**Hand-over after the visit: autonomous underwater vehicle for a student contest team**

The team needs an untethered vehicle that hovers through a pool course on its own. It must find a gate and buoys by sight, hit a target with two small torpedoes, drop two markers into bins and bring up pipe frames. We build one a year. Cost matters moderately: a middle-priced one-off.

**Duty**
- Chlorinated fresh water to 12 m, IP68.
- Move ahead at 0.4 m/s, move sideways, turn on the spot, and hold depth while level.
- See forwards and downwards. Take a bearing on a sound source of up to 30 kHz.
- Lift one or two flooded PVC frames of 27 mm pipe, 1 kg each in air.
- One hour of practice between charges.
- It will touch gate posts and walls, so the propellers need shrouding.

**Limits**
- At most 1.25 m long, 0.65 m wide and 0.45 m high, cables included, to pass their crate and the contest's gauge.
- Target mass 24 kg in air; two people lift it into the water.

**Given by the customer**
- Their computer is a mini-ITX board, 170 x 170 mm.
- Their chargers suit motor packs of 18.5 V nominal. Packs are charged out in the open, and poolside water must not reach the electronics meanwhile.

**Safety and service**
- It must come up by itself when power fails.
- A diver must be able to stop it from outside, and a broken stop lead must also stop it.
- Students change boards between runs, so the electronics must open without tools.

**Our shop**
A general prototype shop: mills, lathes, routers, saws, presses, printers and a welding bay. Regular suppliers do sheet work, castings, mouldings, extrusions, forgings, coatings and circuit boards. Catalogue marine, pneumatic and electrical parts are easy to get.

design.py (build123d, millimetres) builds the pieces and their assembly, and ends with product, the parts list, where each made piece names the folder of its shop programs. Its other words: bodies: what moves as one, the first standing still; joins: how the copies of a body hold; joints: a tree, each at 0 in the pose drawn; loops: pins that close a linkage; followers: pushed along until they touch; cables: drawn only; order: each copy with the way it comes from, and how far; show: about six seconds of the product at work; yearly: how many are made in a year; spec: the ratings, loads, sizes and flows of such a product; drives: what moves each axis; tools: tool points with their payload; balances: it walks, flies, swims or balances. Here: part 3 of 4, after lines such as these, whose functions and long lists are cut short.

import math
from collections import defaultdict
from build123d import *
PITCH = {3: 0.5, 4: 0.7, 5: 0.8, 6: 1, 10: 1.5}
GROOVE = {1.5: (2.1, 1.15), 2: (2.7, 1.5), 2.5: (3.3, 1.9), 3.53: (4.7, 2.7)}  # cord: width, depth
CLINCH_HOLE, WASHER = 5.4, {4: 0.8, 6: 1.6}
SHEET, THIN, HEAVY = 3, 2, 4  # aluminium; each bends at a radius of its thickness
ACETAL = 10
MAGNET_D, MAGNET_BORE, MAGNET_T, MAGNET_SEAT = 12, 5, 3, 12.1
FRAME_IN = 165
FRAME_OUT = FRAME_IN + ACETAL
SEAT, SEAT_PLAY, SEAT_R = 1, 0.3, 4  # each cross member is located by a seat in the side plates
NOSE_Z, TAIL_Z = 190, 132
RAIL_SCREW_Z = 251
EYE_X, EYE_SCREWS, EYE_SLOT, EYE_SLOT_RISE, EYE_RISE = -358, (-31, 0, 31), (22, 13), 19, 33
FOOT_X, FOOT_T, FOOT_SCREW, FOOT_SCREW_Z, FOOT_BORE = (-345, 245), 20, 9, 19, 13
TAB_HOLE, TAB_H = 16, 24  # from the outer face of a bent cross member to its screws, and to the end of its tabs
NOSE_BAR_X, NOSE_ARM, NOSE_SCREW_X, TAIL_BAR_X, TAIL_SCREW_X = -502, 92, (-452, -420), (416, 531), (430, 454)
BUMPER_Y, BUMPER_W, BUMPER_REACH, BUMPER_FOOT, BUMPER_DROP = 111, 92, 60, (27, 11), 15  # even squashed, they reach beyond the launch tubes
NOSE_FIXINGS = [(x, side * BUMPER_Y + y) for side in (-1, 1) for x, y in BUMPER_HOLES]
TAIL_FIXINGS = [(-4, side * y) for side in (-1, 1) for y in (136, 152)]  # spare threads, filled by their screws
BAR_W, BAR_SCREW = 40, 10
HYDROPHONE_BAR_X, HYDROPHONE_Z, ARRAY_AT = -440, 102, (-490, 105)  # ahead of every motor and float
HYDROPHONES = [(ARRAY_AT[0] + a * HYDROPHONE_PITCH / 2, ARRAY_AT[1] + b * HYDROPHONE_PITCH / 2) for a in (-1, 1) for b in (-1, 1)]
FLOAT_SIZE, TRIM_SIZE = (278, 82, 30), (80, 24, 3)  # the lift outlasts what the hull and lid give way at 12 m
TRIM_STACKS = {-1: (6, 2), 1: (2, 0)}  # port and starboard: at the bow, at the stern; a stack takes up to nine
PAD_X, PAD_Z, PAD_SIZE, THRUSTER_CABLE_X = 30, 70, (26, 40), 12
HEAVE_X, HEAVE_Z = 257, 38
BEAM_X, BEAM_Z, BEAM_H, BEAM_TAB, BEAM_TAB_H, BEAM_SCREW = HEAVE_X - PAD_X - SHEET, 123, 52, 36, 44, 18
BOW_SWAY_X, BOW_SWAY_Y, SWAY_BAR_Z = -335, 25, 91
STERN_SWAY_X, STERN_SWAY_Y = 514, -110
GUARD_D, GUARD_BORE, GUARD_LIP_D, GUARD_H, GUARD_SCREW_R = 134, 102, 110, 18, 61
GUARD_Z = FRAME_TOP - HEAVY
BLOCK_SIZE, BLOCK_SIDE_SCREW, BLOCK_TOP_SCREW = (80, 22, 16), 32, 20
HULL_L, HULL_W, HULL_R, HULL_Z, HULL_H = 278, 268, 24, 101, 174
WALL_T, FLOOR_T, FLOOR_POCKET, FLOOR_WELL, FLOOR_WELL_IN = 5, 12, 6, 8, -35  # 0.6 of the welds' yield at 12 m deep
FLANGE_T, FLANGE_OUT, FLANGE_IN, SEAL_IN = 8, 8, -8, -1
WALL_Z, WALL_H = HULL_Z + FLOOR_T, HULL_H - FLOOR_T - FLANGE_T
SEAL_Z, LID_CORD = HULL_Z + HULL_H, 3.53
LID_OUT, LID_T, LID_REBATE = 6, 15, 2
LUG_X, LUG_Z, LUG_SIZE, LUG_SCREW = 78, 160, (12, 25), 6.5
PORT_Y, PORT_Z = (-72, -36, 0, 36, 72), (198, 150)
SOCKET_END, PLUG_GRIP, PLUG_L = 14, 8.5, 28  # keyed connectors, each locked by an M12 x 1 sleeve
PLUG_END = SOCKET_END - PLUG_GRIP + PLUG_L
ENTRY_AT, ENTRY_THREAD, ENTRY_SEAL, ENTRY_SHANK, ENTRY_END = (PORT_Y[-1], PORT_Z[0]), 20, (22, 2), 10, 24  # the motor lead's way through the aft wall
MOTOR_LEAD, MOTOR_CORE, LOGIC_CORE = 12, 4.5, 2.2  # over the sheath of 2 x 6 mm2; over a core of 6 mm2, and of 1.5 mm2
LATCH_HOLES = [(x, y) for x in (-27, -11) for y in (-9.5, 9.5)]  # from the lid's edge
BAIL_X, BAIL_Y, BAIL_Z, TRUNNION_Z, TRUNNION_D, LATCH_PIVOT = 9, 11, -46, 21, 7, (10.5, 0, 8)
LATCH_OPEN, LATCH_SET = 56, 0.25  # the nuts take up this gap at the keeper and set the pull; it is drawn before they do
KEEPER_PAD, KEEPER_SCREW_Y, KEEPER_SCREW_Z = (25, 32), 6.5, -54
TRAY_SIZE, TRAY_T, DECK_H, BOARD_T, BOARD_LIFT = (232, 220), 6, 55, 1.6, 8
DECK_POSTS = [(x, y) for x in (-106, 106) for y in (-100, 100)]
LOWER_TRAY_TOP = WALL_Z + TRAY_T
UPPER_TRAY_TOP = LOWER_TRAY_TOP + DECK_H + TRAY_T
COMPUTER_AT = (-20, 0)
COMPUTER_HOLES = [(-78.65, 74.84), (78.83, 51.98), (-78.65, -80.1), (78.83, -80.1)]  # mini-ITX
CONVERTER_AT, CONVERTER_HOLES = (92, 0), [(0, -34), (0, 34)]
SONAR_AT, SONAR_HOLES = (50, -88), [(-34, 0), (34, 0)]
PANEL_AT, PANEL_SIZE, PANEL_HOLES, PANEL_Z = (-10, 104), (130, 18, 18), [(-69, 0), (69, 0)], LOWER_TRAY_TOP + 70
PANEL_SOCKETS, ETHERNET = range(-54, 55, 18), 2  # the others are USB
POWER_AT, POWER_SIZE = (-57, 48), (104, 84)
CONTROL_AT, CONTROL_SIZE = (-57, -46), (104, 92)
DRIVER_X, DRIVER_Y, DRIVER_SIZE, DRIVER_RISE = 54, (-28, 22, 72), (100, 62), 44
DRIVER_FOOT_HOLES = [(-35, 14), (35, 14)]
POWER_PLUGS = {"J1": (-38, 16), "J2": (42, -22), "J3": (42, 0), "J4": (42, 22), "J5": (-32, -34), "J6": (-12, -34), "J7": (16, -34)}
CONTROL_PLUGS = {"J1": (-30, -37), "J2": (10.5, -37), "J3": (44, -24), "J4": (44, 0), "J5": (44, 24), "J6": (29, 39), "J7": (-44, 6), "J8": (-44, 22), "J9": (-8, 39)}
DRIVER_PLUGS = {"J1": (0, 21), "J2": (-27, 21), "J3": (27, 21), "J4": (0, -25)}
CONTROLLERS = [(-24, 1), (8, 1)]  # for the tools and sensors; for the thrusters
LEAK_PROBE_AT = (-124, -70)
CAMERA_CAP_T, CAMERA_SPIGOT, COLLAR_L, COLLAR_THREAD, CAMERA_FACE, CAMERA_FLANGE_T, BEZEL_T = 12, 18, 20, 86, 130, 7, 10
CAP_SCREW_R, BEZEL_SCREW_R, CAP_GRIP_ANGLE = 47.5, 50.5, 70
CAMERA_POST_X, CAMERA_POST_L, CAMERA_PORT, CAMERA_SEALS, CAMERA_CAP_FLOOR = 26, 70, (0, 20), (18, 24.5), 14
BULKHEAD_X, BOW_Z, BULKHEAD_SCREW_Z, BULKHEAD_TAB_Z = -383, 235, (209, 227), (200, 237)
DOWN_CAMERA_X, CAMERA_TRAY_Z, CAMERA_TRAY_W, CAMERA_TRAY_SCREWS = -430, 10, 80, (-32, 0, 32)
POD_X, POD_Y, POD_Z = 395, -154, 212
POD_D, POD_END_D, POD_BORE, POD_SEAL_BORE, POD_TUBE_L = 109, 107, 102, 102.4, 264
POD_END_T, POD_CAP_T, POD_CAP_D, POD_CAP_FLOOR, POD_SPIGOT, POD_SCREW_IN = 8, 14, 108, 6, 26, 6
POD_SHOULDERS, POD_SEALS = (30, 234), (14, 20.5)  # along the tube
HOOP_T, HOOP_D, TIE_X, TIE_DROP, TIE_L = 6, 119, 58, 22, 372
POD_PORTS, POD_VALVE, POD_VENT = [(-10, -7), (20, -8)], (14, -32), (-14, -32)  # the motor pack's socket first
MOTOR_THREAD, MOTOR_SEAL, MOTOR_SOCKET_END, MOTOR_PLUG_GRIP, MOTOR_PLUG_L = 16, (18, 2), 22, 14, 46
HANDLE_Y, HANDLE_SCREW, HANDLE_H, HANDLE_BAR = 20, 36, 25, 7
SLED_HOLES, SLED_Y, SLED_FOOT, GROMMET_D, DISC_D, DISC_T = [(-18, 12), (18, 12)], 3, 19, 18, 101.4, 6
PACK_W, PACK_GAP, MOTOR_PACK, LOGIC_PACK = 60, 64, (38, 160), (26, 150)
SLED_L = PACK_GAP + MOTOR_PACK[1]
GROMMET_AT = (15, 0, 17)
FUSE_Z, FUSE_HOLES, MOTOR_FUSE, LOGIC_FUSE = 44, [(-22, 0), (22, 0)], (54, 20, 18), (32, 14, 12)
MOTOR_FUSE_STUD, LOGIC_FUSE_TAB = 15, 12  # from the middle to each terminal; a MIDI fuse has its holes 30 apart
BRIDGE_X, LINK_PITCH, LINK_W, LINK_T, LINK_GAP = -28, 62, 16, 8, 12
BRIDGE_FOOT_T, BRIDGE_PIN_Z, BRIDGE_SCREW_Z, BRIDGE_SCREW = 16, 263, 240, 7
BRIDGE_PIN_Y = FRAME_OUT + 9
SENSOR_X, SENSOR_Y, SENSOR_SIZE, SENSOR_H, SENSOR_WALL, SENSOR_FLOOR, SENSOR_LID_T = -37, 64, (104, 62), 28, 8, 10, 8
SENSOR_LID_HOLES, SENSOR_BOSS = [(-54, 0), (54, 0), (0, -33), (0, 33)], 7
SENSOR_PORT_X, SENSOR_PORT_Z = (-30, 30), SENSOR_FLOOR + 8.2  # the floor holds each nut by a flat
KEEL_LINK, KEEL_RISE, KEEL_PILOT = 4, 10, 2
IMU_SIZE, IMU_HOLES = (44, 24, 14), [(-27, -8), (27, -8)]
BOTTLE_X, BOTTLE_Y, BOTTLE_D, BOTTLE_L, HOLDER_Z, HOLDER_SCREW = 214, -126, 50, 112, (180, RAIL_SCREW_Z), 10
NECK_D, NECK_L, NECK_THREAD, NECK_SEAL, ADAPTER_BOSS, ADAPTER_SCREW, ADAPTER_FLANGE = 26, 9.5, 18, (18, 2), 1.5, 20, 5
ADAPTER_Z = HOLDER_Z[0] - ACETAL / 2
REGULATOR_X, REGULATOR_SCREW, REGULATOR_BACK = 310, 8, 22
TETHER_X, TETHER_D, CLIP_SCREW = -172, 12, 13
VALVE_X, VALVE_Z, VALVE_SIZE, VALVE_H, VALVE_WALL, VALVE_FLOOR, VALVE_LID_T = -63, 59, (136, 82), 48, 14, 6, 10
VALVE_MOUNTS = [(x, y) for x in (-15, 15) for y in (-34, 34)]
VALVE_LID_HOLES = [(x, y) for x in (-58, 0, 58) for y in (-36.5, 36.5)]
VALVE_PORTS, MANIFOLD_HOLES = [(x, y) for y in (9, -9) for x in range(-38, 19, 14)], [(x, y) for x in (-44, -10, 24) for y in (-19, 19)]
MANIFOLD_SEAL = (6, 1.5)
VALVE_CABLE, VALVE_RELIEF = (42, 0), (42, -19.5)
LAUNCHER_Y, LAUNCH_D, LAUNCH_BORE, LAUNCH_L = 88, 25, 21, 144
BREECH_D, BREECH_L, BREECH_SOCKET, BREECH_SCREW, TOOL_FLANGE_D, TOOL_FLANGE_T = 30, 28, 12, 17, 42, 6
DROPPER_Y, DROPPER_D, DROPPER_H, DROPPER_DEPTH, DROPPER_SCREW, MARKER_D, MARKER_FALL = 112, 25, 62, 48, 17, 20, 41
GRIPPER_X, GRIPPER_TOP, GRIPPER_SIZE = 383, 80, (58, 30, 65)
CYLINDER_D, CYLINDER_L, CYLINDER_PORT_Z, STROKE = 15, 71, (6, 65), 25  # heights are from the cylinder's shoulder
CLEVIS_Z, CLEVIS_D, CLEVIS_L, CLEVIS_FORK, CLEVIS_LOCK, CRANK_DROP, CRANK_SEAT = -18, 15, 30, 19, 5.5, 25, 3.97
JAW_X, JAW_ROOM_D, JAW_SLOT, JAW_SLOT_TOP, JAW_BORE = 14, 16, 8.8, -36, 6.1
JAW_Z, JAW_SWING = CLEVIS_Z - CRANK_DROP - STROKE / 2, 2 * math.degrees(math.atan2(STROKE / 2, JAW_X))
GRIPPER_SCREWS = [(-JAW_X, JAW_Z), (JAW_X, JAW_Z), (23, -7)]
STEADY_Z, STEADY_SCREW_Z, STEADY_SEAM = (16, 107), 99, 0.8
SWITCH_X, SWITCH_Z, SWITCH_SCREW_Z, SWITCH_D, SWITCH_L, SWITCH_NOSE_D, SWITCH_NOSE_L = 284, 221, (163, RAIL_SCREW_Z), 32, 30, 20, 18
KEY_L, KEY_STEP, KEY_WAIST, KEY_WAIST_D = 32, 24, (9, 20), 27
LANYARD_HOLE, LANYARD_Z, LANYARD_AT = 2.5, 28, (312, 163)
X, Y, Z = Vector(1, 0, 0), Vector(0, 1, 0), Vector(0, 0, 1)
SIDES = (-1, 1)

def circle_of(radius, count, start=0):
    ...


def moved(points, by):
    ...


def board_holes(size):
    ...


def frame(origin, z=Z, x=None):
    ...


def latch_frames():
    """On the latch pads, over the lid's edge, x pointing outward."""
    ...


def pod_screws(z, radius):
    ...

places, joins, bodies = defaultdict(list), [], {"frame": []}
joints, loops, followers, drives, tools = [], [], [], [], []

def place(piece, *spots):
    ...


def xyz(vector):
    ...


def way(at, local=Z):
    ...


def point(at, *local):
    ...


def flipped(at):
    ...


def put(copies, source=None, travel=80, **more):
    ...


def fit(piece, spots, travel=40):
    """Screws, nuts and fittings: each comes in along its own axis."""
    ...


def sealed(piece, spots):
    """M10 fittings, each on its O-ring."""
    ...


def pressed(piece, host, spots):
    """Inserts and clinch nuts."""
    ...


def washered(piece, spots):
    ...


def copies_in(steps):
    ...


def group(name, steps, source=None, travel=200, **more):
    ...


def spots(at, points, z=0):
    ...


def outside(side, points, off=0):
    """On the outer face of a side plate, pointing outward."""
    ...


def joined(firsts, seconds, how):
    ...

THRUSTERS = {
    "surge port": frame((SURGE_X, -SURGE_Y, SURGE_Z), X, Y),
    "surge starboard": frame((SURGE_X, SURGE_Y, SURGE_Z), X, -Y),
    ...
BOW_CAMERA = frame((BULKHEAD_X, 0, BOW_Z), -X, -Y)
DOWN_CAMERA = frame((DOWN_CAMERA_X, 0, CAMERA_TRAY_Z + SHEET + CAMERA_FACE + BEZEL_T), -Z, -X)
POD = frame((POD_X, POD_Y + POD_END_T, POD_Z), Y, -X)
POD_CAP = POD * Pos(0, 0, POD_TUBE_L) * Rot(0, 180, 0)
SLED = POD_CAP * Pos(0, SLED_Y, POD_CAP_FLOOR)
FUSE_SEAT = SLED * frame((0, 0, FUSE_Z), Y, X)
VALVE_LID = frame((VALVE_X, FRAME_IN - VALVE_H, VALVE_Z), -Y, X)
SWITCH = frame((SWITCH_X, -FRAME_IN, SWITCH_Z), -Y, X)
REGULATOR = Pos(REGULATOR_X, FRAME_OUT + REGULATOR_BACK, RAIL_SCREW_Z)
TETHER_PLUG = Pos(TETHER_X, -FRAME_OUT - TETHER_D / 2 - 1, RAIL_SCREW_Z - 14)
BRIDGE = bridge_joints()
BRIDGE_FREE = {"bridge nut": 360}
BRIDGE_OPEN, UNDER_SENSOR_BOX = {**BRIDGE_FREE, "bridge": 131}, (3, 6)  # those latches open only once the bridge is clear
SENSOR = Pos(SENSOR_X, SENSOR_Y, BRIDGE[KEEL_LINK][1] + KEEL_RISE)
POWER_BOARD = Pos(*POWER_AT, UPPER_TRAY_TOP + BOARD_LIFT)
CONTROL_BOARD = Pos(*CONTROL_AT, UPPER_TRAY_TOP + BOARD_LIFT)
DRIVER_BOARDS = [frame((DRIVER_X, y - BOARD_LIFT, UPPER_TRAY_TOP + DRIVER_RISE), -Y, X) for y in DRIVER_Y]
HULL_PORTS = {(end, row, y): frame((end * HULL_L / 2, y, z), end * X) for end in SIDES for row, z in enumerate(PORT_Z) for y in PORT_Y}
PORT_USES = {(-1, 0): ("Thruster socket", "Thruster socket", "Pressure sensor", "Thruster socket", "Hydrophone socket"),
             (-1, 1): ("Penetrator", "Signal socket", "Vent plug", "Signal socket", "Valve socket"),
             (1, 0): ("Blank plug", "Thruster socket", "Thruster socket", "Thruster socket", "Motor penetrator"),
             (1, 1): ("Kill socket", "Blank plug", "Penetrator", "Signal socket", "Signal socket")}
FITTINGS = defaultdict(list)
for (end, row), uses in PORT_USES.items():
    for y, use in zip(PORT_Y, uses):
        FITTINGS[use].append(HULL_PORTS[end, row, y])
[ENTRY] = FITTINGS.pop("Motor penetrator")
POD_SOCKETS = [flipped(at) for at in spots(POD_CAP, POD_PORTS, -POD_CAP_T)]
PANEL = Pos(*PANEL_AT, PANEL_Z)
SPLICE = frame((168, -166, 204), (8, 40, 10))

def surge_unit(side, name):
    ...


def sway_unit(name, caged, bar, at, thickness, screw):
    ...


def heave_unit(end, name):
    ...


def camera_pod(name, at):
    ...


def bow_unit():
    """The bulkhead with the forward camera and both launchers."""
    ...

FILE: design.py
def belly_unit():
    """The tray with the downward camera and both marker droppers."""
    tray_top = CAMERA_TRAY_Z + SHEET
    steps = camera_pod("down camera", DOWN_CAMERA) + fit("Button screw M4x20", [flipped(s) for s in spots(DOWN_CAMERA, circle_of(CAP_SCREW_R, 4, 45))])
    steps += put(place("Camera tray", Pos(DOWN_CAMERA_X, 0, CAMERA_TRAY_Z)), -Z)
    steps += fit("Button screw M4x20", spots(DOWN_CAMERA, circle_of(BEZEL_SCREW_R, 6, 30), CAMERA_FACE + BEZEL_T + SHEET))
    for side, name in zip(SIDES, ("port marker", "starboard marker")):
        at = Pos(DOWN_CAMERA_X, side * DROPPER_Y, tray_top)
        dropper, magnet = place("Dropper", at), place("Ring magnet", at * Pos(0, 0, DROPPER_DEPTH))
        joined(dropper, magnet, "glue")
        steps += group(name + " dropper", put(dropper) + put(magnet, -Z) + fit("Push-in fitting", [at * Pos(0, 0, DROPPER_H)]), Z)
        steps += fit("Button screw M3x8", [flipped(s) for s in spots(at, [(a * DROPPER_SCREW, 0) for a in SIDES], -SHEET)])
        centre = at * Pos(0, 0, DROPPER_DEPTH - math.sqrt(MARKER_D**2 - MAGNET_BORE**2) / 2)
        bodies[name] = place("Marker", centre)
        joints.append({"name": name, "type": "slide", "on": "frame", "moves": name, "at": xyz(centre.position), "axis": xyz(-Z),
                       "range": [0, MARKER_FALL], "comes_out": True, "holds_by": magnet + bodies[name]})
        loading.extend(put(bodies[name], -Z))
    return steps


def gripper(side, name):
    """It rests with its rod out and its jaws spread above the feet; the rod, drawn in, swings them shut under the frame."""
    depth = GRIPPER_SIZE[1]
    centre = Pos(GRIPPER_X, side * (FRAME_OUT + depth / 2), GRIPPER_TOP)
    rod = centre * Pos(0, 0, CLEVIS_Z - STROKE)
    crank = point(rod, 0, 0, -CRANK_DROP)
    body, cylinder = place("Gripper body", centre), place("Cylinder", centre)
    bodies[name] = place("Piston", centre) + place("Clevis", rod) + place("Crank pin", frame(crank - 7 * Y, Y))
    bodies[name] += place("Set screw M3x5", rod * frame((2 + 5, 0, -CLEVIS_LOCK), X))
    piston, clevis, pin, lock = bodies[name]
    joined([clevis], [pin], "press")
    steps = put(body) + put(cylinder + [piston], Z) + put([clevis], -Z) + put([lock], X)
    joints.append({"name": name, "type": "slide", "on": "frame", "moves": name, "at": xyz(centre.position), "axis": xyz(Z), "range": [0, STROKE]})
    drives.append({"joint": name, "by": cylinder + [piston], "rated": 41, "peak": 50, "speed": 100})  # in and out at 7 bar, less friction
    # The load is a flooded PVC frame, which weighs 2.8 N in water for each kilogram: one in each gripper asks 6 N of the aft thruster's 17,
    # and one alone heels the vehicle by 7 degrees. Denser loads count by their weight in water
    tools.append({"on": body[0], "at": xyz(point(centre, 0, 0, JAW_Z - 35)), "payload_kg": 1})
    for a, which in zip(SIDES, ("fore", "aft")):
        pivot, jaw = point(centre, a * JAW_X, 0, JAW_Z), f"{name} {which} jaw"
        spread = frame(pivot + Y * a * (HEAVY / 2 + 0.1), -a * Y, a * X) * Rot(0, 0, JAW_SWING)
        blade, rubber = place("Jaw", spread), place("Jaw pad", spread)
        joined(blade, rubber, "glue")
        bodies[jaw] = blade + rubber
        steps += group(jaw, put(blade) + put(rubber, -way(spread, X), 10), a * X, 80) + put(place("Jaw bush", frame(pivot - Y * depth / 2, Y)), side * Y)
        joints.append({"name": jaw, "type": "hinge", "on": "frame", "moves": jaw, "at": xyz(pivot), "axis": xyz(a * Y), "range": [0, JAW_SWING]})
        loops.append({"between": [jaw, name], "type": "slot", "at": xyz(crank), "axis": xyz(Y), "along": xyz((crank - pivot).normalized())})
    steps += put([pin], side * Y) + put(place("Cylinder steady", centre * Rot(0, 0, 0 if side < 0 else 180)), Z)
    steps += fit("Push-in fitting", [centre * frame((-CYLINDER_D / 2, 0, z), -X) for z in CYLINDER_PORT_Z])
    screws = fit("Cap screw M4x40", outside(side, moved(GRIPPER_SCREWS, (GRIPPER_X, GRIPPER_TOP)), depth))
    return group(name, steps, side * Y) + screws + fit("Button screw M4x35", outside(side, [(GRIPPER_X, GRIPPER_TOP + STEADY_SCREW_Z)], 25))


def battery_pod():
    """With both plugs off and the four nuts outside its hoops run back, it lifts straight up off the tie rods. Then, with the vent plug open,
    the sled is drawn out by the cap's handle; the packs stay on it, and are charged in the open through their fuses and sockets."""
    steps = put(place("Battery tube", POD))
    for z, source in ((POD_SHOULDERS[0] - HOOP_T, -Y), (POD_SHOULDERS[1], Y)):
        steps += put(place("Hoop", POD * Pos(0, 0, z)), source)
    end, cap = put(place("Battery end", POD)), put(place("Battery cap", POD_CAP))
    end += fit("Button screw M4x6", [flipped(POD * Pos(0, 0, -POD_END_T))])
    for z in POD_SEALS:
        end += fit("Battery O-ring", [POD * Pos(0, 0, z)])
        cap += fit("Battery O-ring", [POD_CAP * Pos(0, 0, z)])
    face = POD_CAP * Pos(0, 0, -POD_CAP_T)
    cap += fit("Socket O-ring", [POD_SOCKETS[0] * Pos(0, 0, GROOVE[2][1] - 1)], 10) + fit("Motor socket", POD_SOCKETS[:1]) + sealed("Battery socket", POD_SOCKETS[1:])
    cap += sealed("Long relief valve", [flipped(face * Pos(*POD_VALVE))]) + sealed("Vent plug", [flipped(face * Pos(*POD_VENT))])
    cap += put(place("Battery handle", face * frame((0, HANDLE_Y, 0), Y, X)), Y)
    cap += fit("Button screw M4x35", [flipped(s) for s in spots(face, [(a * HANDLE_SCREW, HANDLE_Y) for a in SIDES], -HANDLE_H)])
    far_foot = put(place("Battery sled", SLED)) + pressed("Clinch nut M4", "Battery sled-1", [flipped(s) for s in spots(SLED, SLED_HOLES, SLED_L - THIN)])
    cap += group("sled", far_foot + put(place("Grommet", SLED * frame(GROMMET_AT, Y)), Z, 20), -Y, 40)
    cap += fit("Button screw M4x10", spots(SLED, SLED_HOLES, THIN))
    cap += fit("Motor fuse", [flipped(FUSE_SEAT)], 20) + fit("Logic fuse", [FUSE_SEAT * Pos(0, 0, THIN)], 20)
    cap += fit("Button screw M3x10", spots(FUSE_SEAT, FUSE_HOLES, THIN + 2))
    cap += fit("Sled disc", [POD_CAP * Pos(0, 0, POD_CAP_FLOOR + SLED_L)]) + fit("Button screw M4x12", spots(SLED, SLED_HOLES, SLED_L + DISC_T))
    packs = place("Motor pack", SLED * Pos(0, -MOTOR_PACK[0], PACK_GAP)) + place("Logic pack", SLED * Pos(0, THIN, PACK_GAP))
    straps = place("Pack strap", *[SLED * Pos(0, (THIN + LOGIC_PACK[0] - MOTOR_PACK[0]) / 2, PACK_GAP + z) for z in (20, 110)])
    joined(straps, packs, "tie")
    joined(packs, ["Battery sled-1"], "glue")  # self-adhesive hook-and-loop tape, which peels apart
    cap += put(packs[:1], -Z) + put(packs[1:], Z) + put(straps, in_place="wound")
    steps += group("battery end", end, -Y) + group("battery sled", cap, Y, 300)
    steps += fit("Button screw M3x8", [POD * frame(at, out) for z in (POD_SCREW_IN, POD_TUBE_L - POD_SCREW_IN) for at, out in pod_screws(z, POD_END_D / 2)])
    return steps


def tie_rods():
    """Each carries a pair of nuts for each hoop's fork, and a nut inside each plate."""
    steps = []
    for a, which in zip(SIDES, ("fore", "aft")):
        x, z = POD_X + a * TIE_X, POD_Z - TIE_DROP
        rod = put(place("Tie rod", frame((x, TIE_L / 2, z), Y)))
        for side, shoulder in zip(SIDES, POD_SHOULDERS):
            y = POD.position.Y + shoulder
            for at, facing in ((y, -side), (y + side * HOOP_T, side), (side * FRAME_IN, -side)):
                seat = frame((x, at, z), facing * Y)
                for piece, up in (("Washer M6", 0), ("Nut M6", WASHER[6]))[::facing * side]:
                    rod += put(place(piece, seat * Pos(0, 0, up)), side * Y, 110)
        steps += group(which + " tie rod", rod, -Y, 60)
    return steps


def mounted_board(piece, at, holes):
    return fit("Spacer M3x8", spots(at, holes, -BOARD_LIFT)) + fit(piece, [at]) + fit("Button screw M3x6", spots(at, holes, BOARD_T))


def mounted_module(piece, at, holes):
    return fit(piece, [at]) + fit("Button screw M3x8", spots(at, holes, 2))


def hull():
    floor = place("Hull floor", Pos(0, 0, HULL_Z))
    walls = place("Aft hull wall", Pos(0, 0, WALL_Z)) + place("Hull wall", Pos(0, 0, WALL_Z) * Rot(0, 0, 180))
    flange = place("Hull flange", Pos(0, 0, SEAL_Z - FLANGE_T))
    joined(walls, floor + flange, "weld")  # TIG, watertight
    joined(walls[:1], walls[1:], "weld")
    steps = put(floor) + put(walls[:1], Z) + put(walls[1:], Z) + put(flange, Z)
    lugs = [frame((a * LUG_X, b * HULL_W / 2, LUG_Z), b * Y, X) for a in SIDES for b in SIDES]
    pads = [latch * frame((-LID_OUT, 0, KEEPER_SCREW_Z), X, Y) for latch in latch_frames()]
    for piece, frames in (("Hull lug", lugs), ("Keeper pad", pads)):
        steps += fit(piece, frames)
        for k, at in enumerate(frames):
            joined([f"{piece}-{k + 1}"], [walls[at.position.X < 0]], "weld")
    steps += fit("Leak probe", [Pos(*LEAK_PROBE_AT, WALL_Z - FLOOR_POCKET)], 200)
    joined(["Leak probe-1"], floor, "glue")
    for latch in latch_frames():
        steps += put(place("Keeper", latch), way(latch, X))
    steps += fit("Button screw M4x6", [s for at in pads for s in spots(at, [(a * KEEPER_SCREW_Y, 0) for a in SIDES], FLANGE_OUT + 2)])
    steps += fit("Entry O-ring", [ENTRY * Pos(0, 0, GROOVE[2][1] - 1)], 10) + fit("Motor penetrator", [ENTRY])
    steps += fit("Gland nut M20", [flipped(ENTRY * Pos(0, 0, -WALL_T))])
    for piece, ports in FITTINGS.items():
        steps += sealed(piece, ports)
    steps += fit("Thin nut M10", [flipped(at * Pos(0, 0, -WALL_T)) for ports in FITTINGS.values() for at in ports])
    floats = fit("Trim float", [frame((0, side * HULL_W / 2, LUG_Z + (LUG_SIZE[1] + FLOAT_SIZE[1]) / 2), side * Y, -side * X) for side in SIDES])
    joined(copies_in(floats), walls, "glue")  # epoxy; they stand on the lugs
    return steps + floats


def plugs():
    steps = fit("Motor plug", [POD_SOCKETS[0] * Pos(0, 0, MOTOR_SOCKET_END)]) + fit("Battery plug", [POD_SOCKETS[1] * Pos(0, 0, SOCKET_END)])
    for piece, ports in FITTINGS.items():
        if piece.endswith("socket"):
            steps += fit(piece.replace("socket", "plug"), [at * Pos(0, 0, SOCKET_END) for at in ports], 12)
    return steps + put(place("Cable splice", SPLICE), -way(SPLICE))


def electronics():
    lower = put(place("Lower tray", Pos(0, 0, WALL_Z))) + mounted_board("Computer", Pos(*COMPUTER_AT, LOWER_TRAY_TOP + BOARD_LIFT), COMPUTER_HOLES)
    lower += mounted_module("Converter", Pos(*CONVERTER_AT, LOWER_TRAY_TOP), CONVERTER_HOLES)
    lower += fit("Spacer M3x70", spots(PANEL, PANEL_HOLES, LOWER_TRAY_TOP - PANEL_Z)) + mounted_module("Socket panel", PANEL, PANEL_HOLES)
    upper = put(place("Upper tray", Pos(0, 0, UPPER_TRAY_TOP - TRAY_T)))
    upper += mounted_board("Power board", POWER_BOARD, board_holes(POWER_SIZE)) + mounted_board("Control board", CONTROL_BOARD, board_holes(CONTROL_SIZE))
    upper += mounted_module("Hydrophone amplifier", Pos(*SONAR_AT, UPPER_TRAY_TOP), SONAR_HOLES)
    for k, (y, card) in enumerate(zip(DRIVER_Y, DRIVER_BOARDS), 1):
        foot = Pos(DRIVER_X, y, UPPER_TRAY_TOP)
        upper += group(f"driver {k}", put(place("Driver bracket", foot)) + mounted_board("Driver board", card, board_holes(DRIVER_SIZE)), Z)
        upper += fit("Button screw M3x10", spots(foot, DRIVER_FOOT_HOLES, SHEET), 100)
    steps = group("lower deck", lower, Z) + fit("Spacer M4x55", spots(Pos(), DECK_POSTS, LOWER_TRAY_TOP), 200)
    return steps + group("upper deck", upper, Z) + fit("Button screw M4x12", spots(Pos(), DECK_POSTS, UPPER_TRAY_TOP), 120)


def lid():
    """With the bridge swung clear and all eight levers up, it lifts off."""
    bodies["lid"] = place("Lid", Pos(0, 0, SEAL_Z))
    steps, hooking, opened = put(bodies["lid"][:1]), [], dict(BRIDGE_OPEN)
    joints.append({"name": "lid", "type": "slide", "on": "frame", "moves": "lid", "at": [0, 0, SEAL_Z], "axis": xyz(Z), "range": [0, 90], "comes_out": True,
                   "after": opened, "holds_by": "hand"})
    for k, at in enumerate(latch_frames(), 1):
        latch, bail, across = f"latch {k}", f"U-bolt {k}", way(at, Y)
        base, bodies[latch], trunnion = place("Latch base", at), place("Latch lever", at) + place("Latch grip", at), place("Latch trunnion", at)
        block = place("Latch pad", at)
        joined(block, ["Lid-1"], "glue")  # two-part acrylic cement, cured warm
        inserts, screws = pressed("Insert M4x6", block[0], spots(at, LATCH_HOLES)), fit("Button screw M4x8", spots(at, LATCH_HOLES, 2))
        u_bolt, nuts = place("Latch U-bolt", at * Pos(BAIL_X, 0, 0)), fit("Lock nut M4", spots(at, [(BAIL_X, a * BAIL_Y) for a in SIDES], TRUNNION_Z + TRUNNION_D / 2))
        steps += put(block, Z) + inserts + put(base + bodies[latch] + trunnion, Z) + screws
        hooking += put(u_bolt, path=[xyz(-16 * Z), xyz(way(at, X) * 10), xyz(120 * Z)]) + nuts  # the nuts set the pull
        bodies["lid"] += block + base + copies_in(inserts + screws)
        bodies[bail] = trunnion + u_bolt + copies_in(nuts)
        # The U-bolt is off its keeper at the end of this range; the lever can go on from there to lie flat
        joints.append({"name": latch, "type": "hinge", "on": "lid", "moves": latch, "at": xyz(point(at, *LATCH_PIVOT)), "axis": xyz(across),
                       "range": [0, LATCH_OPEN], **({"after": BRIDGE_OPEN} if k in UNDER_SENSOR_BOX else {})})
        joints.append({"name": bail, "type": "hinge", "on": latch, "moves": bail, "at": xyz(point(at, BAIL_X, 0, TRUNNION_Z)), "axis": xyz(-across), "range": [0, LATCH_OPEN]})
        followers.append({"joint": bail, "between": u_bolt + [f"Keeper-{k}"], "pushed": True})
        opened.update({latch: LATCH_OPEN, bail: LATCH_OPEN})
    return fit("Lid O-ring", [Pos(0, 0, SEAL_Z)]) + group("lid", steps, Z) + hooking


def valve_box():
    rings = place("Manifold O-ring", *spots(VALVE_LID, VALVE_PORTS, MANIFOLD_SEAL[1] / 2 - GROOVE[MANIFOLD_SEAL[1]][1]))
    cover = put(place("Valve manifold", VALVE_LID)) + put(rings, -Y, 10) + put(place("Valve lid", VALVE_LID), -Y)
    cover += fit("Button screw M3x8", [flipped(s) for s in spots(VALVE_LID, MANIFOLD_HOLES, -4)])
    cover += fit("Push-in fitting", spots(VALVE_LID, VALVE_PORTS, VALVE_LID_T)) + sealed("Penetrator", spots(VALVE_LID, [VALVE_CABLE], VALVE_LID_T))
    cover += sealed("Relief valve", spots(VALVE_LID, [VALVE_RELIEF], VALVE_LID_T))
    steps = put(place("Valve box", VALVE_LID * Pos(0, 0, -VALVE_H))) + fit("Valve O-ring", [VALVE_LID]) + group("valve lid", cover, -Y)
    return steps + fit("Button screw M4x20", spots(VALVE_LID, VALVE_LID_HOLES, VALVE_LID_T))


def kill_switch():
    housing, reed = place("Switch housing", SWITCH), place("Reed switch", SWITCH * Pos(0, 0, 3))
    ring = place("Switch O-ring", SWITCH * Pos(0, 0, SWITCH_L + SWITCH_NOSE_L / 2))
    key, magnet = place("Switch key", SWITCH * Pos(0, 0, SWITCH_L)), place("Ring magnet", SWITCH * Pos(0, 0, SWITCH_L + SWITCH_NOSE_L + 0.5))
    joined(housing, reed, "glue")  # potted in epoxy
    joined(key, magnet, "glue")
    bodies["kill key"] = key + magnet
    joints.append({"name": "kill key", "type": "slide", "on": "frame", "moves": "kill key", "at": xyz(point(SWITCH, 0, 0, SWITCH_L)), "axis": xyz(-Y),
                   "range": [0, 30], "comes_out": True, "holds_by": ring + key})
    loading.extend(group("kill key", put(key) + put(magnet, Y), -Y))
    return group("kill switch", put(housing) + put(reed, Y) + put(ring, -Y), -Y) + fit("Gland nut M20", [flipped(SWITCH * Pos(0, 0, -ACETAL))], 20)

def side_frame(side):
    """A side plate with all that is screwed to it on the bench."""
    def inner(x, z):
        return frame((x, side * FRAME_IN, z), -side * Y, side * X)

    steps = put(place("Port plate" if side < 0 else "Starboard plate", frame((0, side * (FRAME_IN + ACETAL / 2) + ACETAL / 2, 0), -Y, X)))
    steps += fit("Lifting eye", [inner(EYE_X, RAIL_SCREW_Z)])
    screws = [(EYE_X + x, RAIL_SCREW_Z) for x in EYE_SCREWS]
    steps += put(place("Guard block", guard_frame(side) * Pos(0, FRAME_IN, 0)), -side * Y)
    screws += [(side * HEAVE_X + a * BLOCK_SIDE_SCREW, RAIL_SCREW_Z) for a in SIDES]
    if side < 0:
        for piece, z in zip(("Bottle seat", "Bottle collar"), HOLDER_Z):
            steps += put(place(piece, Pos(BOTTLE_X, BOTTLE_Y, z)), Y)
            screws += [(BOTTLE_X + a * HOLDER_SCREW, z) for a in SIDES]
        steps += put(place("Switch plate", SWITCH * Pos(0, 0, -ACETAL)), Y)
        screws += [(SWITCH_X, z) for z in SWITCH_SCREW_Z]
    steps += fit("Button screw M4x20", outside(side, screws))
    if side < 0:
        adapter = Pos(BOTTLE_X, BOTTLE_Y, ADAPTER_Z)
        steps += put(place("Bottle valve", adapter), -Z)
        steps += fit("Button screw M4x12", [flipped(s) for s in spots(adapter, [(a * ADAPTER_SCREW, 0) for a in SIDES], -ADAPTER_FLANGE)])
        steps += fit("Neck O-ring", [adapter * Pos(0, 0, NECK_SEAL[1] / 2)]) + fit("Gas bottle", [adapter * Pos(0, 0, ADAPTER_BOSS + NECK_L)], 120) + kill_switch()
        clip, tether = place("Tether clip", TETHER_PLUG * Pos(0, 0, 14)), place("Tether plug", TETHER_PLUG)
        joined(clip, tether, "clamp")
        steps += put(clip, -Y) + put(tether, Z) + fit("Button screw M4x10", outside(side, [(TETHER_X + CLIP_SCREW, RAIL_SCREW_Z)], 2))
    else:
        steps += put(place("Regulator", REGULATOR), Y) + fit("Button screw M4x20", [inner(REGULATOR_X + a * REGULATOR_SCREW, RAIL_SCREW_Z) for a in SIDES])
        steps += group("valve box", valve_box(), -Y) + fit("Button screw M5x20", outside(side, moved(VALVE_MOUNTS, (VALVE_X, VALVE_Z))))
    return steps


def feet(side):
    """Their screws reach through the plate and carry the trim weights."""
    steps = fit("Foot", [frame((x, side * FRAME_OUT, 0), side * Y, -side * X) for x in FOOT_X])
    steps += fit("Hexagon screw M5x55", outside(side, [(x + a * FOOT_SCREW, FOOT_SCREW_Z) for x in FOOT_X for a in SIDES], ACETAL), 70)
    for x, count in zip(FOOT_X, TRIM_STACKS[side]):
        stack = frame((x, side * FRAME_IN, FOOT_SCREW_Z), -side * Y, side * X)
        for k in range(count):
            steps += fit("Trim weight", [stack * Pos(0, 0, k * TRIM_SIZE[2])])
        steps += fit("Lock nut M5", spots(stack, [(a * FOOT_SCREW, 0) for a in SIDES], count * TRIM_SIZE[2]))
    return steps


def guard_frame(end):
    return frame((end * HEAVE_X, 0, GUARD_Z), Z, end * X)


def guard(end, name):
    at = guard_frame(end)
    steps = put(place("Guard ring", at)) + fit("Guard bracket", [at]) + fit("Button screw M4x12", spots(at, circle_of(GUARD_SCREW_R, 6), HEAVY))
    return group(name, steps, Z) + fit("Button screw M4x12", spots(at, [(a * BLOCK_TOP_SCREW, FRAME_IN - BLOCK_SIZE[1] / 2) for a in SIDES], HEAVY))


def bridge():
    """Its links are cemented where they lap, so that the arch keeps its shape. With the thumb nut slackened,
    it lifts out of its fork and swings clear of the lid about the starboard bolt."""
    def along(k, x):
        a, b = Vector(0, *BRIDGE[k]), Vector(0, *BRIDGE[k + 1])
        return frame((a + b) / 2 + X * (BRIDGE_X + x), X, b - a)

    def on_bolts(x, which):
        return [frame((BRIDGE_X + x, *BRIDGE[k]), X) for k in which]

    keel, box = place("Sensor keel", along(KEEL_LINK, -LINK_GAP / 2)), place("Sensor box", SENSOR)
    top = SENSOR * Pos(0, 0, SENSOR_H)
    ports = [SENSOR * frame((x, SENSOR_SIZE[1] / 2, SENSOR_PORT_Z), Y, X) for x in SENSOR_PORT_X]
    steps = put(keel) + put(box, Z) + pressed("Insert M4x8", box[0], spots(top, SENSOR_LID_HOLES)) + pressed("Insert M3x5", box[0], spots(SENSOR, IMU_HOLES, SENSOR_FLOOR))
    steps += sealed("Penetrator", ports) + fit("Thin nut M10", [flipped(at * Pos(0, 0, -SENSOR_WALL)) for at in ports], 12)
    steps += fit("Inertial unit", [SENSOR * Pos(0, IMU_HOLES[0][1], SENSOR_FLOOR)]) + fit("Button screw M3x6", spots(SENSOR, IMU_HOLES, SENSOR_FLOOR + 2))
    steps += fit("Sensor O-ring", [top]) + fit("Sensor lid", [top]) + washered("Cap screw M4x16", spots(top, SENSOR_LID_HOLES, SENSOR_LID_T))
    count, half = len(BRIDGE) - 1, LINK_GAP / 2 + 2 * LINK_T
    fore, aft = (place("Bridge link", *[along(k, side * (half - LINK_T / 2 - k % 2 * LINK_T) - LINK_T / 2) for k in range(count)]) for side in SIDES)
    joined(keel, box + [chain[KEEL_LINK + a] for chain in (fore, aft) for a in SIDES], "glue")  # acrylic cement
    for chain in (fore, aft):
        joins.extend([a, b, "glue"] for a, b in zip(chain, chain[1:]))
    spacers = place("Bridge spacer", *on_bolts(-LINK_GAP / 2, [k for k in range(1, count) if k not in (KEEL_LINK, KEEL_LINK + 1)]))
    steps += put(aft[1::2], X) + put(spacers, -X) + put(fore[1::2], -X) + put(aft[::2], X)
    blocks = [place(piece, frame((BRIDGE_X, side * BRIDGE_PIN_Y, BRIDGE_PIN_Z), side * X, side * Y))[0] for side, piece in zip(SIDES, ("Bridge fork", "Bridge foot"))]
    under_heads, under_nuts = place("Washer M4", *map(flipped, on_bolts(-half, range(count + 1)))), place("Washer M4", *on_bolts(half, range(count + 1)))
    bolts = place("Cap screw M4x55", *map(flipped, on_bolts(-half - WASHER[4], range(count + 1))))
    thumb_nut, nuts = place("Thumb nut M4", *on_bolts(half + WASHER[4], [0])), place("Lock nut M4", *on_bolts(half + WASHER[4], range(1, count + 1)))
    joined(under_heads[:1], bolts[:1] + fore[:1], "glue")  # epoxy, so that one hand works the thumb nut
    bodies.update({"bridge": copies_in(steps) + fore[::2] + under_heads[:-1] + under_nuts[:-1] + bolts[:-1] + nuts[:-1], "bridge nut": thumb_nut})
    steps += put(blocks, -X) + put(fore[::2], -X) + put(under_heads, -X, 10) + put(bolts, -X, 70) + put(under_nuts, X, 20) + put(thumb_nut + nuts, X, 40)
    port, starboard = (xyz((BRIDGE_X, *BRIDGE[k])) for k in (0, -1))
    joints.append({"name": "bridge", "type": "hinge", "on": "frame", "moves": "bridge", "at": starboard, "axis": xyz(-X), "range": [0, BRIDGE_OPEN["bridge"]],
                   "after": BRIDGE_FREE, "holds_by": [fore[-1], blocks[1]]})
    joints.append({"name": "bridge nut", "type": "screw", "on": "bridge", "moves": "bridge nut", "at": port, "axis": xyz(X), "pitch": PITCH[4],
                   "range": [0, 14 * 360], "comes_out": True})
    feet = [(BRIDGE_X + a * BRIDGE_SCREW, BRIDGE_SCREW_Z) for a in SIDES]
    return group("bridge", steps, Z) + washered("Button screw M4x25", [s for side in SIDES for s in outside(side, feet, BRIDGE_FOOT_T)])


def cross_members():
    """Name, steps, the side that it comes from, its screws in each side plate, and the sheet that bears their clinch nuts, with its thickness."""
    def bar(x, z):
        return [(x + a * BAR_SCREW, z) for a in SIDES]

    def beam(end):
        return [(end * (BEAM_X + BEAM_TAB), BEAM_Z + a * BEAM_SCREW) for a in SIDES]

    array, nose, tail = Pos(0, 0, HYDROPHONE_Z), Pos(NOSE_BAR_X, 0, NOSE_Z - HEAVY), frame((STERN_SWAY_X, 0, TAIL_Z), -Z, X)
    hydrophones = put(place("Hydrophone bar", array)) + put(place("Hydrophone", *spots(array, HYDROPHONES, -ACETAL / 2)), -Z)
    hydrophones += fit("Thin nut M10", spots(array, HYDROPHONES, ACETAL / 2))
    nose_bar = put(place("Nose bar", nose)) + fit("Bumper", [nose * Pos(0, side * BUMPER_Y, HEAVY) for side in SIDES])
    nose_bar += washered("Button screw M4x16", spots(nose, NOSE_FIXINGS, HEAVY + BUMPER_FOOT[1]))
    stern = sway_unit("sway stern", True, "Tail bar", tail, HEAVY, "Button screw M4x35") + fit("Button screw M4x6", [flipped(s) for s in spots(tail, TAIL_FIXINGS)])
    return [
        ("fore beam", heave_unit(-1, "heave fore"), -Z, beam(-1), ("Heave beam-1", SHEET)),
        ("aft beam", heave_unit(1, "heave aft"), -Z, beam(1), ("Heave beam-2", SHEET)),
        ("bow sway", sway_unit("sway bow", False, "Sway bar", Pos(BOW_SWAY_X, 0, SWAY_BAR_Z), ACETAL, "Cap screw M4x40"), -Z, bar(BOW_SWAY_X, SWAY_BAR_Z), None),
        ("bow unit", bow_unit(), -X, [(BULKHEAD_X + TAB_HOLE, z) for z in BULKHEAD_SCREW_Z], ("Bulkhead-1", SHEET)),
        ("nose bar", nose_bar, -Z, [(x, NOSE_Z - HEAVY + TAB_HOLE) for x in NOSE_SCREW_X], ("Nose bar-1", HEAVY)),
        ("belly unit", belly_unit(), -Z, [(DOWN_CAMERA_X + x, CAMERA_TRAY_Z + TAB_HOLE) for x in CAMERA_TRAY_SCREWS], ("Camera tray-1", SHEET)),
        ("stern sway", stern, X, [(x, TAIL_Z - TAB_HOLE) for x in TAIL_SCREW_X], ("Tail bar-1", HEAVY)),
        ("hydrophones", hydrophones, -X, bar(HYDROPHONE_BAR_X, HYDROPHONE_Z), None),
    ]


def vehicle():
    """The cross members are seated and screwed in the starboard plate; the port plate closes the frame, and the battery pod drops into it.
    Screws that end in metal are set with thread locker, but never near acrylic. What bears on acetal is tightened
    to 0.2 N m for each mm of its diameter; what bears on acrylic or ends in it, to 0.3 N m at most."""
    def side_on(side, name, rods_in=()):
        rods = [(POD_X + a * TIE_X, POD_Z - TIE_DROP) for a in SIDES]
        lugs = fit("Button screw M5x25", outside(side, [(a * LUG_X, LUG_Z + b * LUG_SCREW) for a in SIDES for b in SIDES]))
        nuts = fit("Washer M6", outside(side, rods)) + fit("Lock nut M6", outside(side, rods, WASHER[6]))
        return [*group(name, side_frame(side), side * Y), *lugs, *rods_in, *nuts]

    steps, pod, port_screws = hull() + electronics(), group("battery pod", battery_pod(), Z), []
    steps += side_on(1, "starboard side", tie_rods())
    for name, own, source, screws, sheet in cross_members():
        if sheet:
            own += pressed("Clinch nut M4", sheet[0], [flipped(s) for side in SIDES for s in outside(side, screws, SEAT - ACETAL - sheet[1])])
        screw = "Button screw M4x16" if sheet else "Button screw M4x20"
        steps += group(name, own, path=[xyz(-3 * SEAT * Y), xyz(260 * source)]) + fit(screw, outside(1, screws))
        if name != "hydrophones":
            port_screws += fit(screw, outside(-1, screws))
    steps += side_on(-1, "port side") + port_screws
    for side, name in zip(SIDES, ("port", "starboard")):
        steps += surge_unit(side, "surge " + name) + gripper(side, name + " gripper") + feet(side)
    return steps + pod + plugs() + guard(-1, "fore guard") + guard(1, "aft guard") + lid() + bridge()


loading = []  # what goes in last, at the pool
order = vehicle() + loading


# ======== Cables and hoses

def lead(d, finish, *corners):
    """Straight runs between corners, joined by the widest bends that fit."""
    corners = [Vector(c) for c in corners]
    runs = [b - a for a, b in zip(corners, corners[1:])]
    turns = [0, *(math.tan(math.radians(a.get_angle(b)) / 2) + 0.01 for a, b in zip(runs, runs[1:])), 0]
    through = [(corners[0], runs[0])]
    for k in range(1, len(runs)):
        before, after = runs[k - 1], runs[k]
        radius = min(12 * d, 0.96 * before.length / (turns[k - 1] + turns[k]), 0.96 * after.length / (turns[k] + turns[k + 1]))
        through += [(corners[k] - before.normalized() * radius * turns[k], before), (corners[k] + after.normalized() * radius * turns[k], after)]
    through.append((corners[-1], runs[-1]))
    return {"d": d, "finish": finish, "through": [["frame", xyz(p), xyz(run.normalized())] for p, run in through]}


def over_bridge(cable):
    """What lies above the bridge's hinge swings with the bridge."""
    for station in cable["through"]:
        station[0] = "bridge" if station[1][2] > BRIDGE_PIN_Z + 50 else "frame"
    return cable


def twin(d, finish, *corners, across=Vector(1, 0.1, 0.1)):
    """The two cores of a circuit side by side; the return is black."""
    middle, cores = lead(2 * d, finish, *corners)["through"], ([], [])
    for body, at, heading in middle:
        across = (across - Vector(heading) * across.dot(Vector(heading))).normalized()
        for side, core in zip(SIDES, cores):
            core.append([body, xyz(Vector(at) + across * side * d / 2), heading])
    return [{"d": d, "finish": colour, "through": core} for colour, core in zip((finish, BLACK_CORE), cores)]


def mouth(at, *stations):
    """Corners on the axis of a fitting, from where the lead ends to where it turns."""
    return [point(at, 0, 0, z) for z in stations]


def into(at, *stations):
    return mouth(at, *stations)[::-1]


def from_motor(name, clear=28):
    return mouth(flipped(THRUSTERS[name] * Pos(THRUSTER_CABLE_X, 0, 0)), 6, clear)


def to_hull(end, row, column, clear=54, stop=-14):
    plugged = PORT_USES[end, row][column].endswith("socket")
    return into(HULL_PORTS[end, row, PORT_Y[column]], *((PLUG_END,) if plugged else (stop, 14)), clear)


def from_wall(end, row, column, clear=25):
    return mouth(flipped(HULL_PORTS[end, row, PORT_Y[column]]), 14, clear)


def plug(pcb, plugs, name):
    return pcb * Pos(*plugs[name], BOARD_T)


def driver(k, name):
    return plug(DRIVER_BOARDS[k], DRIVER_PLUGS, name)


def power(name):
    return plug(POWER_BOARD, POWER_PLUGS, name)


def control(name):
    return plug(CONTROL_BOARD, CONTROL_PLUGS, name)


def to_panel(k, clear):
    return into(PANEL * Pos(PANEL_SOCKETS[k], 0, PANEL_SIZE[2]), -9, clear)


def from_valve(k, clear=34):
    return mouth(VALVE_LID * Pos(*VALVE_PORTS[k], VALVE_LID_T), 6, 15, clear)


def from_camera(at, clear):
    return [point(at, 0, 12, CAMERA_CAP_FLOOR + CAMERA_POST_L), *[point(at, *CAMERA_PORT, z) for z in (45, -12, -clear)]]


def from_pod(k, clear):
    return mouth(POD_SOCKETS[k], PLUG_END if k else MOTOR_SOCKET_END - MOTOR_PLUG_GRIP + MOTOR_PLUG_L, clear)


def motor_pack_leads():
    """Plus runs from the pack to one stud of its fuse, and from the other to the socket; the return passes over the fuse's cover."""
    (x, y), (_, width, height), half = moved(POD_PORTS, (0, -SLED_Y))[0], MOTOR_FUSE, MOTOR_CORE / 2
    stud, over = MOTOR_FUSE_STUD, -height - MOTOR_CORE
    runs = [(RED, (stud, y, PACK_GAP), (stud, y, FUSE_Z + width / 2)),
            (RED, (-stud, y, FUSE_Z - width / 2), (-stud, y, 24), (x - half, y, 10), (x - half, y, 0)),
            (BLACK_CORE, (x + half, over, PACK_GAP), (x + half, over, 28), (x + half, y, 8), (x + half, y, 0))]
    return [lead(MOTOR_CORE, finish, *[point(SLED, *p) for p in corners]) for finish, *corners in runs]


def logic_pack_leads():
    """Likewise, and both cores then cross the sled in its grommet."""
    (x, y), (_, width, height), half = moved(POD_PORTS, (0, -SLED_Y))[1], LOGIC_FUSE, LOGIC_CORE / 2
    tab, middle, over = LOGIC_FUSE_TAB, THIN + height / 2, THIN + height + LOGIC_CORE
    runs = [(RED, (-tab, middle, PACK_GAP), (-tab, middle, FUSE_Z + width / 2)),
            (RED, (tab, middle, FUSE_Z - width / 2), (tab, middle, 20), (x - half, y, 7), (x - half, y, 0)),
            (BLACK_CORE, (tab + 2, over, PACK_GAP), (tab + 2, over, 32), (x + half, y, 8), (x + half, y, 0))]
    return [lead(LOGIC_CORE, finish, *[point(SLED, *p) for p in corners]) for finish, *corners in runs]


def from_sensor(k):
    return mouth(SENSOR * frame((SENSOR_PORT_X[k], SENSOR_SIZE[1] / 2, SENSOR_PORT_Z), Y), -14, 14, 34)


def to_cylinder(side, k, clear):
    return into(frame((GRIPPER_X - CYLINDER_D / 2, side * (FRAME_OUT + GRIPPER_SIZE[1] / 2), GRIPPER_TOP + CYLINDER_PORT_Z[k]), -X), 6, clear)


def lanyard():
    """Tied through the key and through the port plate, with slack to pull the key clear."""
    (x, z), eye = LANYARD_AT, SWITCH * frame((0, 0, SWITCH_L + LANYARD_Z), X)
    cord = lead(2, RED, *mouth(eye, -KEY_WAIST_D / 2, KEY_WAIST_D / 2, 62), (x + 30, -214, z), (x, -200, z), (x, -FRAME_IN, z))
    for station in cord["through"][:3]:
        station[0] = "kill key"
    return cord


JACKET, BLUE_HOSE, BLACK_HOSE, BLACK_CORE = "black rubber", "#2f7fd6 plastic", "black plastic", "black plastic"
RED, WHITE, YELLOW, GREY = "#c0281e plastic", "#e8e4dc plastic", "#d9b93c plastic", "#7d8488 plastic"

# Rails
#   Motors: 5S pack, 18.5 V, 26 A rated and 35 A peak -> 50 A fuse on the sled -> 50 A plug on the pod -> M20 penetrator -> power board J1
#     -> 40 A fuse -> 70 A kill relay -> a 12 A fuse each -> J2, J3, J4 -> J1 of drivers 1, 2, 3.
#     From the pack to J1 the cores are 6 mm2, insulated for 105 C: in still air they rise 18 K at 35 A, and 38 K at 50 A.
#   Logic: 4S pack, 14.8 V, 3 A, on 1.5 mm2 -> 10 A fuse on the sled -> 10 A plug on the pod -> control board J1 -> 7.5 A fuse -> reverse guard
#     -> 5 V 1 A regulator (both controllers, sensors) and J2 -> converter.
#   The tools' controller measures both packs, and ends the run before either pack's protection board cuts off.
#   Computer: converter, 12 V 2.5 A; its USB ports give 5 V to both cameras and the hydrophone amplifier, through the socket panel.
# No power plug fits the socket of another duty
#   Outside: motor pack M20, 2 poles; logic pack M14, 3 poles; thrusters M12, 2 poles. The pod's live contacts are recessed sockets.
#   Inside: motor pack XT60; logic pack XT30; drivers' supply 7.62 mm; thrusters 5.08 mm; converter 3.81 mm.
# Loads, each on a lead of two or more cores
#   Thrusters, 4.25 A rated, held to 5.8 A by their drivers, which also pause at 100 C; 1.5 mm2:
#     driver 1 J2 surge port, J3 sway bow; driver 2 J2 heave fore, J3 heave aft; driver 3 J2 surge starboard, J3 sway stern.
#     Control board J3, J4, J5 -> J4 of each driver. They have no brakes and no encoders.
#   Kill switch: power board J5. Its reed feeds the precharge resistor, the relay's coil and the valves, and holds the drivers' OFF line low;
#     a pulled key or a broken lead opens the relay, switches off all six bridges, and tells both controllers.
#   Six valves, 18 V 55 mA, behind the reed's 1 A fuse: power board J6, commanded from control board J6 through power board J7, and off without a command.
#   Depth sensor: control board J7. Leak probe: J8. Inertial unit: J9, and USB to the computer. Hydrophones: amplifier. Tether: Ethernet.
# Sheathed leads are drawn without their cores, potting, board plugs and the ties that hold them every 100 to 150 mm
cables = [
    # In the water
    lead(6, JACKET, *from_motor("surge port", 36), (-284, -196, 160), (-280, -140, 172), (-222, -98, 190), *to_hull(-1, 0, 0, 50)),
    lead(6, JACKET, *from_motor("surge starboard", 36), (-284, 196, 160), (-280, 140, 172), (-214, 76, 180), *to_hull(-1, 0, 3, 54)),
    lead(6, JACKET, *from_motor("heave fore", 26), (-198, -12, 12), (-198, -14, 160), *to_hull(-1, 0, 1, 56)),
    lead(6, JACKET, *from_motor("heave aft", 26), (198, 0, 12), *to_hull(1, 0, 2, 58)),
    lead(6, JACKET, *from_motor("sway bow", 36), (-298, 58, 76), (-296, -118, 76), (-180, -148, 80), (-178, -156, 206), (-136, -170, 208), (-4, -169, 204), (8, -188, 172),
         (10, -190, 128), (48, -188, 88), (112, -188, 92), (150, -200, 140), *mouth(SPLICE, -42, -19, 19, 36), (196, -76, 204), *to_hull(1, 0, 1, 57)),
    lead(6, JACKET, *from_motor("sway stern", 28), (478, -138, 150), (478, -100, 118), (500, 0, 118), (546, 96, 118),
         (552, 146, 168), (468, 196, 232), (420, 232, 226), (262, 230, 216), (258, 130, 218), (204, 72, 226), *to_hull(1, 0, 3, 57)),
    lead(5, JACKET, *from_camera(BOW_CAMERA, 36), (-340, 56, 218), (-262, 66, 206), (-214, 52, 162), *to_hull(-1, 1, 3, 48)),
    lead(5, JACKET, *from_camera(DOWN_CAMERA, 30), (-472, -22, 176), (-492, -108, 84), (-484, -150, 66), (-450, -140, 120), (-446, -128, 222), (-340, -128, 222),
         (-260, -72, 200), (-214, -56, 162), *to_hull(-1, 1, 1, 48)),
    lead(6, JACKET, *mouth(TETHER_PLUG, 0, -26), (-150, -184, 186), (-108, -182, 160), (-14, -181, 157), (-14, -182, 196), (-80, -170, 192), (-140, -169, 188),
         (-204, -164, 184), (-208, -152, 236), (-160, -132, 236), (-182, -112, 162), *to_hull(-1, 1, 0, 42)),
    lead(5, JACKET, point(VALVE_LID, 24, 0, -22), point(VALVE_LID, *VALVE_CABLE, -22), *mouth(VALVE_LID * Pos(*VALVE_CABLE, VALVE_LID_T), 14, 34), (-24, 72, 93), (-194, 72, 92), *to_hull(-1, 1, 4)),
    lead(4, JACKET, *mouth(flipped(SWITCH), -3, 40), (268, -84, 186), (208, -78, 168), *to_hull(1, 1, 0, 48)),
    *[lead(2.5, JACKET, (x, y, HYDROPHONE_Z + 11), (x, y, 136 + v), (-446, 130 + u, 140 + v), (-330, 130 + u, 190 + v), (-280, 120 + u, 200 + v), (-216, 84 + u, 200 + v),
           *[p + Vector(0, u, v) for p in to_hull(-1, 0, 4, 48)]) for x, y in HYDROPHONES for u, v in [((y - ARRAY_AT[1]) / 8, (ARRAY_AT[0] - x) / 8)]],
    lead(MOTOR_LEAD, JACKET, *from_pod(0, 106), (280, 238, 198), (280, 72, 198), *into(ENTRY, 3, ENTRY_END)),
    lead(6, JACKET, *from_pod(1, 82), (380, 230, 180), (330, 214, 184), (266, 212, 186), (268, 112, 186), (212, 50, 168), (188, 14, 162), *to_hull(1, 1, 2, 30)),
    over_bridge(lead(6, JACKET, *from_sensor(0), (-52, 186, 402), (0, 210, 392), (9, 220, 312),
                     (12, 186, 258), (124, 184, 262), (160, 190, 222), (180, 130, 186), (192, 84, 174), *to_hull(1, 1, 3, 56))),
    over_bridge(lead(6, JACKET, *from_sensor(1), (-14, 166, 410), (14, 204, 400), (18, 228, 318),
                     (22, 196, 262), (160, 194, 262), (196, 206, 214), (200, 140, 218), (194, 112, 152), *to_hull(1, 1, 4))),
    lanyard(),
    # In the sensor box
    *[over_bridge(lead(2.5, GREY, point(SENSOR, x, SENSOR_SIZE[1] / 2 - 14, SENSOR_PORT_Z), point(SENSOR, x, IMU_HOLES[0][1], SENSOR_PORT_Z),
                       point(SENSOR, side * IMU_SIZE[0] / 2, IMU_HOLES[0][1], SENSOR_PORT_Z))) for side, x in zip(SIDES, SENSOR_PORT_X)],
    # In the battery pod and the hull: power
    *motor_pack_leads(),
    *logic_pack_leads(),
    *twin(MOTOR_CORE, RED, *mouth(flipped(ENTRY), -3, 27), (112, 116, 212), (-95, 116, 238), (-95, 80, 238), *into(power("J1"), 4, 32), across=Z),
    *twin(LOGIC_CORE, RED, *from_wall(1, 1, 2, 24), (112, -30, 166), (92, -120, 166), (20, -120, 166), (-20, -120, 216), *into(control("J1"), 4, 32)),
    *[core for k, (name, y) in enumerate(zip(("J2", "J3", "J4"), DRIVER_Y))
      for core in twin(2.4, RED, *mouth(power(name), 4, 46), (8, y - 37, 258), *into(driver(k, "J1") * Rot(-25, 0, 0), 4, 30))],
    *twin(2, RED, *mouth(control("J2"), 4, 24), (-40, -116, 208), (-10, -116, 156), (92, -60, 156), (92, -12, 160), (92, -12, LOWER_TRAY_TOP + 22)),
    *twin(2, YELLOW, (92, 12, LOWER_TRAY_TOP + 22), (92, 12, 164), (42, 12, 164), (42, 12, LOWER_TRAY_TOP + BOARD_LIFT + BOARD_T + 14)),
    # In the hull: motors
    *[core for k, (column, y) in enumerate(zip((0, 1, 3), DRIVER_Y))
      for core in twin(2.2, WHITE, *from_wall(-1, 0, column, 28), (-100, PORT_Y[column], 238), (-10, y - 36, 240), *into(driver(k, "J2"), 4, 27))],
    *[core for k, y in enumerate(DRIVER_Y) for core in twin(2.2, WHITE, *from_wall(1, 0, k + 1, 26), (116, y - 42, 242), *into(driver(k, "J3"), 4, 27))],
    # In the hull: signals
    *[lead(2.5, YELLOW, *mouth(control(name), 3, 24), (-1, y - 38, 208), *into(driver(k, "J4"), 3, 22)) for k, (name, y) in enumerate(zip(("J3", "J4", "J5"), DRIVER_Y))],
    lead(3, YELLOW, *mouth(control("J6"), 3, 24), *into(power("J7"), 3, 24)),
    lead(2, YELLOW, *from_wall(1, 1, 0, 22), (84, -74, 152), (60, -88, 170), (-124, -88, 170), (-124, 18, 172), (-122, 18, 214), *into(power("J5"), 3, 24)),
    lead(2.5, WHITE, *from_wall(-1, 1, 4, 24), (-114, 54, 162), (-126, 54, 176), (-126, 54, 214), (-112, 52, 216), *into(power("J6"), 3, 26)),
    lead(2, YELLOW, *from_wall(-1, 0, 2, 24), (-112, -24, 216), *into(control("J7"), 3, 26)),
    lead(2, WHITE, (*LEAK_PROBE_AT, WALL_Z - FLOOR_POCKET + 4), (*LEAK_PROBE_AT, 130), (-122, -54, 140), (-122, -54, 206), (-100, -50, 210), *into(control("J8"), 3, 20)),
    lead(2.5, GREY, *from_wall(1, 1, 3, 24), (114, 54, 162), (126, 54, 176), (124, 54, 220), (112, 86, 224), (-4, 86, 224), (-5, 40, 214), (-40, 12, 222), *into(control("J9"), 3, 38)),
    lead(2.5, GREY, *from_wall(-1, 0, 4, 24), (-114, 60, 250), (-110, -104, 250), (-4, -104, 226), (2, SONAR_AT[1], 190), (SONAR_AT[0] - 28, SONAR_AT[1], 190)),
    # In the hull: to the computer, by way of the socket panel
    *[lead(3, GREY, *from_wall(-1, 1, column, 24), (-116, PORT_Y[column] + 22, z), (-118, 92, z), (-114, 123, z), (x, 123, z), (x, 123, 250), *to_panel(k, 43))
      for k, (column, z) in enumerate(((3, 142), (1, 136), (0, 130))) for x in [PANEL_AT[0] + PANEL_SOCKETS[k]]],
    *[lead(3, GREY, *mouth(CONTROL_BOARD * frame((x, y + 22, 5.5), Y), 0, 22), (CONTROL_AT[0] + x, 2, 250), *to_panel(k, 48)) for k, (x, y) in enumerate(CONTROLLERS, 3)],
    lead(3, GREY, (SONAR_AT[0] + 28, SONAR_AT[1], 190), (100, SONAR_AT[1], 190), (100, -76, 263), *to_panel(5, 56)),
    lead(3, GREY, *from_wall(1, 1, 4, 24), (116, 123, 150), (PANEL_AT[0] + PANEL_SOCKETS[6], 123, 150), (PANEL_AT[0] + PANEL_SOCKETS[6], 123, 250), *to_panel(6, 43)),
    *[lead(3, GREY, (x, COMPUTER_AT[1] + 85, 142), (x, PANEL_AT[1], 142), (x, PANEL_AT[1], PANEL_Z)) for x in (PANEL_AT[0] + s for s in PANEL_SOCKETS)],
    # Air: bottle -> regulator -> manifold -> launchers, droppers and both ends of each gripper's cylinder; the last port is the exhaust
    # Without current the 5/2 valves spring back and feed the cylinders' upper ends: the rods go out, and the jaws open
    lead(4, BLACK_HOSE, *mouth(frame((BOTTLE_X, BOTTLE_Y, ADAPTER_Z - 16), Y), 4, 14, 32), (236, -66, 176), (300, -64, 164), (316, 60, 160), (316, 140, 206), *into(REGULATOR * frame((0, 0, -32), -Y), 16, 50)),
    lead(4, BLUE_HOSE, *mouth(flipped(REGULATOR), 38, 90), (296, 192, 130), (288, 140, 124), (270, 110, 70), (40, 66, 82), *from_valve(4, 40)[::-1]),
    *[lead(4, BLUE_HOSE, *from_valve(k, clear), (-170, side * 104, 60), (-292, side * 70, 60), (-298, side * 70, 200),
           *into(frame((BULKHEAD_X + SHEET + BREECH_L, side * LAUNCHER_Y, BOW_Z), X), 6, 40)) for side, k, clear in ((1, 0, 36), (-1, 1, 60))],
    *[lead(4, BLUE_HOSE, *from_valve(k, clear), (-190, side * 90, 44), (-350, side * 100, 50), (-392, side * DROPPER_Y, 112),
           *into(Pos(DOWN_CAMERA_X, side * DROPPER_Y, CAMERA_TRAY_Z + SHEET + DROPPER_H), 6, 40)) for side, k, clear in ((1, 5, 36), (-1, 6, 60))],
    lead(4, BLACK_HOSE, *from_valve(2, 120), (30, -128, 44), (150, -140, 60), (286, -146, 54), (306, -192, 72), *to_cylinder(-1, 0, 40)),
    lead(4, BLACK_HOSE, *from_valve(7, 100), (120, -100, 40), (230, -130, 52), (288, -140, 124), (296, -192, 130), *to_cylinder(-1, 1, 44)),
    lead(4, BLACK_HOSE, *from_valve(3, 64), (20, 50, 62), (120, 100, 60), (286, 146, 54), (306, 192, 72), *to_cylinder(1, 0, 40)),
